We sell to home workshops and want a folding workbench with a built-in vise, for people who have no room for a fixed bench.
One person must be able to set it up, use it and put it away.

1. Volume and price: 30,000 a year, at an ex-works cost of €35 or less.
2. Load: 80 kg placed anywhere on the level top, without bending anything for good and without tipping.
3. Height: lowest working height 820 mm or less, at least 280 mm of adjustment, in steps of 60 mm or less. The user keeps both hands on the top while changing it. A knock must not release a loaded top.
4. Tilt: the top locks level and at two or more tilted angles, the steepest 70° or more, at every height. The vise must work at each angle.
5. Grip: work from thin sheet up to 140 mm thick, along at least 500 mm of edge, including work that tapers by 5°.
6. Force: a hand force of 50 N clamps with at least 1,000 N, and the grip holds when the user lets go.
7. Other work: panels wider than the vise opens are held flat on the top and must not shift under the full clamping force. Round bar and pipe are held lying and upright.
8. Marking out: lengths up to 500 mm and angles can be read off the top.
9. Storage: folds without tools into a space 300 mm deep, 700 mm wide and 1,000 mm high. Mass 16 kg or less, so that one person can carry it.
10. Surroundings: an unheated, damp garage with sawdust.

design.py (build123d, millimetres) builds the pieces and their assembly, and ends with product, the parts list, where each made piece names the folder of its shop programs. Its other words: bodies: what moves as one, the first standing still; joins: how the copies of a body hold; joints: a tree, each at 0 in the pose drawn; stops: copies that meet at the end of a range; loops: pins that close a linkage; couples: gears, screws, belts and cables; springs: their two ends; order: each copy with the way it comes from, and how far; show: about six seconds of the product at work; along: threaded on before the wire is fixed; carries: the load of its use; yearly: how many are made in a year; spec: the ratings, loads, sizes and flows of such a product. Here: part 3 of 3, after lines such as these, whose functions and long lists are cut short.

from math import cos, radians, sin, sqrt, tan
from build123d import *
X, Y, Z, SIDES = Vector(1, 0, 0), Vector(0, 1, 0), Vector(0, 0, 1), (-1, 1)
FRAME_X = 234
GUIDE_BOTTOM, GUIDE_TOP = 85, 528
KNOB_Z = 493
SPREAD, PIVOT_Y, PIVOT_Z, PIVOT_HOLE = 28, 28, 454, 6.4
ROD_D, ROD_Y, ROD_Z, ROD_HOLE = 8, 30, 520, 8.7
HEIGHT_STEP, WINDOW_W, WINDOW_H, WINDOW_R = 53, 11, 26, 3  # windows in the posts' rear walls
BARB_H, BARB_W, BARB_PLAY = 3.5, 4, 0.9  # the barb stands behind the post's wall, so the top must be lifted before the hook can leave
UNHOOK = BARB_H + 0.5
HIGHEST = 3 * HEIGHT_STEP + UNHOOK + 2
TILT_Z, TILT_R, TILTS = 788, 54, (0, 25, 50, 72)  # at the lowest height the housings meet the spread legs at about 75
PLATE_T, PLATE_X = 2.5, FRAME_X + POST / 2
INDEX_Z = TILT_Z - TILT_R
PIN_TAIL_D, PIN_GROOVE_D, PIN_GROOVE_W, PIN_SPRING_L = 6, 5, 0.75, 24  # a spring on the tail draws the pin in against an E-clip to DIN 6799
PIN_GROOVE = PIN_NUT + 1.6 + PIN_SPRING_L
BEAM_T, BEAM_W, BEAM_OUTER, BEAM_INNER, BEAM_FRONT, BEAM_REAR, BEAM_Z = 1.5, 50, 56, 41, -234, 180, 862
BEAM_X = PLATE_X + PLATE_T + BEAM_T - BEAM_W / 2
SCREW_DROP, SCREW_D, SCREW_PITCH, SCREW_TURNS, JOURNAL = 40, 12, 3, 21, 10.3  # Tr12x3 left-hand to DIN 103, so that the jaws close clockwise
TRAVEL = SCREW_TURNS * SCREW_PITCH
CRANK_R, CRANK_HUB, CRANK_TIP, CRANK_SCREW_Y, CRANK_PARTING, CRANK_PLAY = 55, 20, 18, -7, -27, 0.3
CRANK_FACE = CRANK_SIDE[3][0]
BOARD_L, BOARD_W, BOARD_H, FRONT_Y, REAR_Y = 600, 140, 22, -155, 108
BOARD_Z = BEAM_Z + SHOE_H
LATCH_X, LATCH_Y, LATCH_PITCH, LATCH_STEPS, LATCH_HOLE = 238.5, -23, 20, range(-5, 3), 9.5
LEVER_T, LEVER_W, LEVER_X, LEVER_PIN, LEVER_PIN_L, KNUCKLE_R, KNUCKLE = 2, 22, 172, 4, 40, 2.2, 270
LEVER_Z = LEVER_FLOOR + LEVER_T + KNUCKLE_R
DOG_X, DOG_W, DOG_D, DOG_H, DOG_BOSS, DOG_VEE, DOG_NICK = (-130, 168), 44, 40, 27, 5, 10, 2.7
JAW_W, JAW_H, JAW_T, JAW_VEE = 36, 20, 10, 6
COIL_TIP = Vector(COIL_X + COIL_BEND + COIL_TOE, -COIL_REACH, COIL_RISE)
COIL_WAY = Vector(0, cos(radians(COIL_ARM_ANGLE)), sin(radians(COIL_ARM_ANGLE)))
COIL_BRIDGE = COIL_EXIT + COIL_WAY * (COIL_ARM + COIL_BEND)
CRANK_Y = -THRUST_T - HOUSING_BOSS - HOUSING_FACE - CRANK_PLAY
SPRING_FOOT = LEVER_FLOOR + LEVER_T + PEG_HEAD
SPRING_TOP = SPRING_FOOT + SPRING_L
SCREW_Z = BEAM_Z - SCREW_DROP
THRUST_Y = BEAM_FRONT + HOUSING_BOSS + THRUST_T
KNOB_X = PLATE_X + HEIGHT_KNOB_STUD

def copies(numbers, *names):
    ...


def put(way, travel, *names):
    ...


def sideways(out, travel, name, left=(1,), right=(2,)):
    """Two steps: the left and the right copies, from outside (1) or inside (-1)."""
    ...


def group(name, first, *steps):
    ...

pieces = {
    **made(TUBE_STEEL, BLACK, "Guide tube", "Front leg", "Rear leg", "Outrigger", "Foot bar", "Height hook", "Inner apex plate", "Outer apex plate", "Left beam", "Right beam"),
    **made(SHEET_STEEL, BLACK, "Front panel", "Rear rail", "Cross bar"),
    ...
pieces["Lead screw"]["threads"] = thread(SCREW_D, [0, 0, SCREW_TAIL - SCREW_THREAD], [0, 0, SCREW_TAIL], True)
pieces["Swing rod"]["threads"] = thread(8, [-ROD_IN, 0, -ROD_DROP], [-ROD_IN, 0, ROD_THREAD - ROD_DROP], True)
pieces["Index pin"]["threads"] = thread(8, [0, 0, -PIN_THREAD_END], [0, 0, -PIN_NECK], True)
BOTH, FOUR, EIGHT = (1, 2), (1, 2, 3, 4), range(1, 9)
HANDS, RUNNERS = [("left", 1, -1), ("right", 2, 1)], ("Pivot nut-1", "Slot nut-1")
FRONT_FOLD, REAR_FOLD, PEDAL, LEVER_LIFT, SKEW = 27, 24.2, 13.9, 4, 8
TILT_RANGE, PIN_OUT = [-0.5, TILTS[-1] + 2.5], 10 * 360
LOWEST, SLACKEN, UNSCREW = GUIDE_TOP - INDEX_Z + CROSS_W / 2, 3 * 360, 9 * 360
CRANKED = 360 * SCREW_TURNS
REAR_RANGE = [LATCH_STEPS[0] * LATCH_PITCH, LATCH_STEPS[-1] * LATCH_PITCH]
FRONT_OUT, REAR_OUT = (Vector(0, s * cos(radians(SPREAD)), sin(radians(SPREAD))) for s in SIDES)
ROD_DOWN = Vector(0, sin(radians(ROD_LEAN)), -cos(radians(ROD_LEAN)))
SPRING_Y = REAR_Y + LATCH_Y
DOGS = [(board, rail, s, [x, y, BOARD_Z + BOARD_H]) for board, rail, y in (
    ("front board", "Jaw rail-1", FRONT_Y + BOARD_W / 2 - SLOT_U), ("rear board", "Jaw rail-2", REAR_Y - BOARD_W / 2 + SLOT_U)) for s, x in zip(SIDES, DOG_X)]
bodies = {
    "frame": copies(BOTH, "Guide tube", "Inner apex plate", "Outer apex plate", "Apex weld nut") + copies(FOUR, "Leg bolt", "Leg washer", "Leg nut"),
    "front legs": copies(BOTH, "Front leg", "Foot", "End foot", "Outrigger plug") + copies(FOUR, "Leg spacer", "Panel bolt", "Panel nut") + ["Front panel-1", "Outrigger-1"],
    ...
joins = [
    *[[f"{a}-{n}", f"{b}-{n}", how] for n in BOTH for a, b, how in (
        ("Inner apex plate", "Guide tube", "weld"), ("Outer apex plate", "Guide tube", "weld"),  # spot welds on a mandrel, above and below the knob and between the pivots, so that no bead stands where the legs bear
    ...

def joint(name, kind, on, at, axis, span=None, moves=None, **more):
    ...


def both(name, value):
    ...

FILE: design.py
joints = [
    joint("front legs", "hinge", "frame", [0, -PIVOT_Y, PIVOT_Z], X, [0, FRONT_FOLD], lifted=True, holds_by=["Outer apex plate-1", "Front leg-1"]),
    joint("rear legs", "hinge", "frame", [0, PIVOT_Y, PIVOT_Z], -X, [0, REAR_FOLD], lifted=True, holds_by=["Outer apex plate-1", "Rear leg-1"]),
    joint("pedal", "hinge", "frame", [0, ROD_Y, ROD_Z], X, [0, PEDAL], after={**both("height knob", SLACKEN), "height": UNHOOK}),
    joint("height", "slide", "frame", [FRAME_X, 0, GUIDE_TOP], Z, [LOWEST, HIGHEST], "posts",
          after={**both("height knob", SLACKEN), "pedal": PEDAL}, holds_by=["Height hook-1", "Post-1"]),
    joint("tilt", "hinge", "posts", [0, 0, TILT_Z], X, TILT_RANGE, "top",
          after={**both("tilt knob", PIN_OUT), **both("crank", 180)}, holds_by=["Index pin-1", "Left tilt plate-1"]),
    *[j for hand, n, s in HANDS for j in (
        joint(f"{hand} height knob", "screw", "frame", [s * KNOB_X, 0, KNOB_Z], s * X, [0, UNSCREW], pitch=1.25, comes_out=True),
        joint(f"{hand} tilt knob", "screw", "posts", [s * PLATE_X, 0, INDEX_Z], s * X, [0, PIN_OUT], pitch=1.25),
        joint(f"{hand} crank", "hinge", "top", [s * BEAM_X, BEAM_FRONT, SCREW_Z], Y, [0, CRANKED]),
        joint(f"{hand} grip", "hinge", f"{hand} crank", [s * BEAM_X, THRUST_Y + CRANK_Y + CRANK_FACE, SCREW_Z - CRANK_R], Y),
        joint(f"{hand} nut", "slide", "top", [s * BEAM_X, FRONT_Y, SCREW_Z], Y, [0, TRAVEL]))],
    joint("skew", "hinge", "left nut", [-BEAM_X, FRONT_Y, BOARD_Z], Z, [-SKEW, SKEW], "front board"),
    joint("rear board", "slide", "top", [BEAM_X, REAR_Y, BEAM_Z], Y, REAR_RANGE, after=both("lever", LEVER_LIFT), holds_by=["Latch pin-1", "Left beam-1"]),
    *[joint(f"{hand} lever", "hinge", "rear board", [s * LEVER_X, SPRING_Y, BOARD_Z + LEVER_Z], -s * Y, [0, LEVER_LIFT]) for hand, n, s in HANDS],
    *[j for n, (board, rail, s, at) in enumerate(DOGS, 1) for j in (
        joint(f"dog slider {n}", "slide", board, at, s * X, [DOG_X[0] - DOG_X[1] + DOG_W, BOARD_L / 2 - abs(at[0]) + 10], comes_out=True,
              after={f"dog knob {n}": 360}, holds_by=[f"Dog nut-{n}", rail]),
        joint(f"dog knob {n}", "screw", f"dog slider {n}", at, Z, [0, UNSCREW], pitch=1, comes_out=True),
        joint(f"dog {n}", "hinge", f"dog knob {n}", at, Z, holds_by=[f"Dog knob-{n}", f"Dog-{n}"]),
        joint(f"edge jaw {n}", "slide", board, at, s * X, [DOG_X[0] - DOG_X[1] + JAW_W, BOARD_L / 2 - abs(at[0])], comes_out=True, holds_by=[f"Jaw pad-{n}", rail]))],
]

stops = [{"joint": name, "at": at, "between": pair} for name, at, *pair in [
    ("front legs", FRONT_FOLD, "Panel bolt-3", "Guide tube-2"), ("rear legs", REAR_FOLD, "Rail bolt-3", "Guide tube-1"),
    ("height", LOWEST, "Cross bar-1", "Inner apex plate-1"),
    *[("rear board", at, "Rear slider-1", "Left beam-1") for at in REAR_RANGE],
    *[stop for (hand, n, s), nut in zip(HANDS, RUNNERS) for stop in (
        ("front legs", 0, f"Front leg-{n}", f"Guide tube-{n}"), ("rear legs", 0, f"Rear leg-{n}", f"Guide tube-{n}"),
        ("height", HIGHEST, f"Stop screw-{n}", f"Guide tube-{n}"),
        ("pedal", 0, f"Height hook-{n}", f"Guide tube-{n}"), ("pedal", PEDAL, f"Swing rod-{n}", "Rear rail-1"),
        ("tilt", TILT_RANGE[0], f"{hand.title()} tilt plate-1", f"Post-{n}"), ("tilt", TILT_RANGE[1], f"{hand.title()} tilt plate-1", f"Index pin-{n}"),
        (f"{hand} height knob", 0, f"Height stud-{n}", f"Post-{n}"), (f"{hand} tilt knob", 0, f"Index pin-{n}", f"{hand.title()} tilt plate-1"),
        (f"{hand} nut", 0, nut, f"{hand.title()} beam-1"), (f"{hand} nut", TRAVEL, nut, f"{hand.title()} beam-1"),
        (f"{hand} lever", 0, f"Lever glide-{n}", f"{hand.title()} beam-1"), (f"{hand} lever", LEVER_LIFT, f"Release lever-{n}", f"{hand.title()} rear shoe-1"))],
]]


order = [
    {"put": copies(BOTH, "Guide tube")},
    *sideways(-1, 20, "Inner apex plate"), *sideways(1, 20, "Outer apex plate"), *sideways(1, 20, "Apex weld nut"),
    group("front leg pair", "Front leg-1", put(X, 20, "Front leg-2"), put(-FRONT_OUT, 30, "Outrigger-1")), put(-Y, 80, "@front leg pair"),
    group("rear leg pair", "Rear leg-1", put(X, 20, "Rear leg-2"), put(-REAR_OUT, 30, "Outrigger-2")), put(Y, 80, "@rear leg pair"),
    *sideways(1, 50, "Leg bolt", (1, 3), (2, 4)), *sideways(-1, 20, "Leg washer", (1, 3), (2, 4)), *sideways(-1, 20, "Leg nut", (1, 3), (2, 4)),
    put(X.cross(FRONT_OUT), 40, "Foot-1", "Foot-2"), put(REAR_OUT.cross(X), 40, "Foot-3", "Foot-4"),
    *sideways(1, 50, "End foot", (1, 3), (2, 4)), *sideways(1, 20, "Outrigger plug", (1, 3), (2, 4)),
    put(FRONT_OUT, 30, *copies(FOUR, "Leg spacer")), put(REAR_OUT, 30, *copies(range(5, 13), "Leg spacer")),
    put(FRONT_OUT, 50, "Front panel-1"), put(FRONT_OUT, 50, *copies(FOUR, "Panel bolt")), put(-FRONT_OUT, 15, *copies(FOUR, "Panel nut")),
    put(REAR_OUT, 30, *copies(BOTH, "Rear rail")), put(REAR_OUT, 50, *copies(EIGHT, "Rail bolt")), put(-REAR_OUT, 15, *copies(EIGHT, "Rail nut")),
    group("posts", "Post-1", put(X, 20, "Post-2"), *sideways(-1, 20, "Post weld nut"), put(Z, 20, *copies(BOTH, "Post plug")),
          put(-Y, 30, *copies(FOUR, "Post spacer")), put(-Y, 40, "Cross bar-1"), put(-Y, 50, *copies(FOUR, "Cross bar bolt")), put(Y, 20, *copies(FOUR, "Cross bar nut"))),
    put(Z, 320, "@posts"), put(Y, 20, *copies(BOTH, "Stop screw")),

    {"put": copies(BOTH, "Height hook"), "path": [[0, 0, -BARB_H - 0.1], [0, 10, 0], [0, 0, 70]]}, put(COIL_WAY, 40, *copies(BOTH, "Hook spring")),
    *sideways(-1, 50, "Swing rod"), put(X.cross(ROD_DOWN), 30, *copies(BOTH, "Hook screw, thread lock")),
    put(ROD_DOWN, 50, "Bar nut-1", "Bar nut-2"), group("foot bar", "Foot bar-1", *sideways(1, 20, "Bar plug")), put(ROD_DOWN, 50, "@foot bar"),
    put(ROD_DOWN, 20, *copies(BOTH, "Bar lock nut")),
    put(-X, 20, "Left tilt plate-1"), put(X, 20, "Right tilt plate-1"), *sideways(1, 20, "Tilt washer"), *sideways(1, 50, "Tilt bolt"), *sideways(-1, 25, "Tilt nut"),
    *[step for hand, n, s in HANDS for knob, core in (("Height knob", "Height stud"), ("Tilt knob", "Index pin")) for step in (
        group(f"{hand} {knob.lower()}", f"{core}-{n}", put(s * X, 40, f"{knob}-{n}")), put(s * X, 70, f"@{hand} {knob.lower()}"))],
    *sideways(-1, 40, "Index washer"), *sideways(-1, 40, "Index spring"), put(Y, 20, *copies(BOTH, "Index clip")),
    put(Z, 60, "Left beam-1", "Right beam-1"),
    *sideways(1, 20, "Beam washer", (1, 2), (3, 4)), *sideways(1, 30, "Beam bolt", (1, 2), (3, 4)), *sideways(-1, 15, "Beam nut", (1, 2), (3, 4)),
    *[step for (hand, n, s), nut in zip(HANDS, RUNNERS) for step in (group(f"{hand} nut", nut, put(s * X, 30, f"Lead nut-{n}")), put(-Z, 100, f"@{hand} nut"))],
    put(-Z, 100, "Rear slider-1", "Rear slider-2"),
    group("drive", "Left housing-1", put(X, 30, "Tie rod-1"), put(X, 30, "Right housing-1"), put(Y, 20, *copies(BOTH, "Thrust washer")),
          put(Y, 70, *copies(BOTH, "Lead screw")), put(-Y, 40, *copies(BOTH, "Crank arm")), put(-X, 25, *copies(BOTH, "Crank screw, thread lock")),
          put(-Y, 20, *copies(BOTH, "Grip")), put(-Y, 90, *copies(BOTH, "Grip axle")), put(-Y, 20, *copies(BOTH, "Grip cap"))),
    put(-Y, 200, "@drive"),
    put(-X, 25, *copies((1, 2, 7, 8), "Housing screw")), put(X, 25, *copies((3, 4, 5, 6), "Housing screw")),
    put(Z, 40, "Pivot shoe-1", "Slot shoe-1"), put(Z, 20, "Slot washer-1"), put(Z, 30, "Board screw-2"),
    group("front board", "Jaw rail-1", put(-Y, 20, "Front deck-1"), put(-Y, 20, "Outer rail-1"), put(-X, 20, "Right end cap-1"), put(X, 20, "Left end cap-1")),
    put(Z, 40, "@front board"), put(-Z, 25, *copies(EIGHT, "Shoe screw")), put(Z, 30, "Board screw-1"),
    *[group(f"{hand} lever", f"Release lever-{n}", put(Z, 20, f"Latch pin-{n}"), put(-Z, 20, f"Lever glide-{n}")) for hand, n, s in HANDS],
    group("rear board", "Jaw rail-2", put(Y, 20, "Rear deck-1"), put(Y, 20, "Outer rail-2"), put(X, 20, "Right end cap-2"), put(-X, 20, "Left end cap-2"),
          put(-Z, 30, "Left rear shoe-1", "Right rear shoe-1"), put(-Z, 25, *copies(range(9, 17), "Shoe screw")),
          put(-Z, 30, *copies(BOTH, "Lever spring")), put(-Z, 30, "@left lever"), put(-Z, 30, "@right lever"),
          {"put": copies(BOTH, "Lever pin"), "path": [[0, LEVER_PIN_L + 1, 0], [0, 0, -20]]}, put(-Z, 25, *copies(BOTH, "Keeper screw"))),
    put(Z, 50, "@rear board"), put(Z, 30, "Board screw-3", "Board screw-4"),
    *[step for n in FOUR for step in (group(f"edge jaw {n}", f"Edge jaw-{n}", put(Y if n > 2 else -Y, 20, f"Jaw pad-{n}")), put((-1) ** n * X, 220, f"@edge jaw {n}"))],
    *[step for n in FOUR for step in (
        group(f"dog {n}", f"Dog stud-{n}", put(Z, 30, f"Dog knob-{n}"), put(-Z, 50, f"Dog-{n}"), put(-Z, 20, f"Dog nut-{n}")), put((-1) ** n * X, 220, f"@dog {n}"))],
]

product = {
    "name": "Folding clamping workbench",
    "yearly": 30000,
    "pieces": pieces,
    "bodies": bodies,
    "joins": joins,
    "joints": joints,
    "stops": stops,
    "loops": [{"between": ["front board", "right nut"], "type": "slot", "at": [BEAM_X, FRONT_Y, BOARD_Z], "axis": Z, "along": X}],
    "couples": [{"follows": f"{hand} nut", "drive": f"{hand} crank", "ratio": SCREW_PITCH / 360, "left": True, "between": copies([n], "Lead nut", "Lead screw")} for hand, n, s in HANDS],
    "springs": [{"copy": f"{name}-{n}", "from": start, "to": end} for hand, n, s in HANDS for name, start, end in (
        ("Lever spring", [f"{hand} lever", [s * LATCH_X, SPRING_Y, BOARD_Z + SPRING_FOOT]], ["rear board", [s * LATCH_X, SPRING_Y, BOARD_Z + SPRING_TOP]]),
        ("Index spring", [f"{hand} tilt knob", [s * (PLATE_X + PLATE_T - PIN_GROOVE), 0, INDEX_Z]], ["posts", [s * (PLATE_X + PLATE_T - PIN_GROOVE + PIN_SPRING_L), 0, INDEX_Z]]),
        ("Hook spring", ["frame", Vector(s * FRAME_X, ROD_Y, ROD_Z) + COIL_TIP], ["pedal", Vector(s * FRAME_X, ROD_Y, ROD_Z) + COIL_BRIDGE]))],
    "order": order,
    "show": [
        {"move": both("lever", LEVER_LIFT), "seconds": 0.3}, {"move": {"rear board": -2 * LATCH_PITCH}, "seconds": 0.6}, {"move": both("lever", 0), "seconds": 0.2},
        {"move": both("crank", CRANKED - 180), "seconds": 1.8, "steady": True},
        {"move": {**both("height knob", SLACKEN), **both("tilt knob", PIN_OUT)}, "seconds": 0.6}, {"move": {"height": UNHOOK}, "seconds": 0.2}, {"move": {"pedal": PEDAL}, "seconds": 0.3},
        {"move": {"height": 2 * HEIGHT_STEP + UNHOOK}, "seconds": 0.7}, {"move": {"pedal": 0}, "seconds": 0.2}, {"move": {"height": 2 * HEIGHT_STEP, "tilt": TILTS[2]}, "seconds": 0.9},
        {"move": {**both("height knob", 0), **both("tilt knob", 0)}, "seconds": 0.5},
    ],
    "carries": [{"on": ["Front deck-1", "Rear deck-1", *copies(BOTH, "Jaw rail", "Outer rail")], "newtons": 980}],
    "spec": {"grams": 14800, "work": [{"drive": f"{hand} crank", "by": "hand", "out": f"{hand} nut", "travel": TRAVEL, "newtons": 1000} for hand, n, s in HANDS]},
}
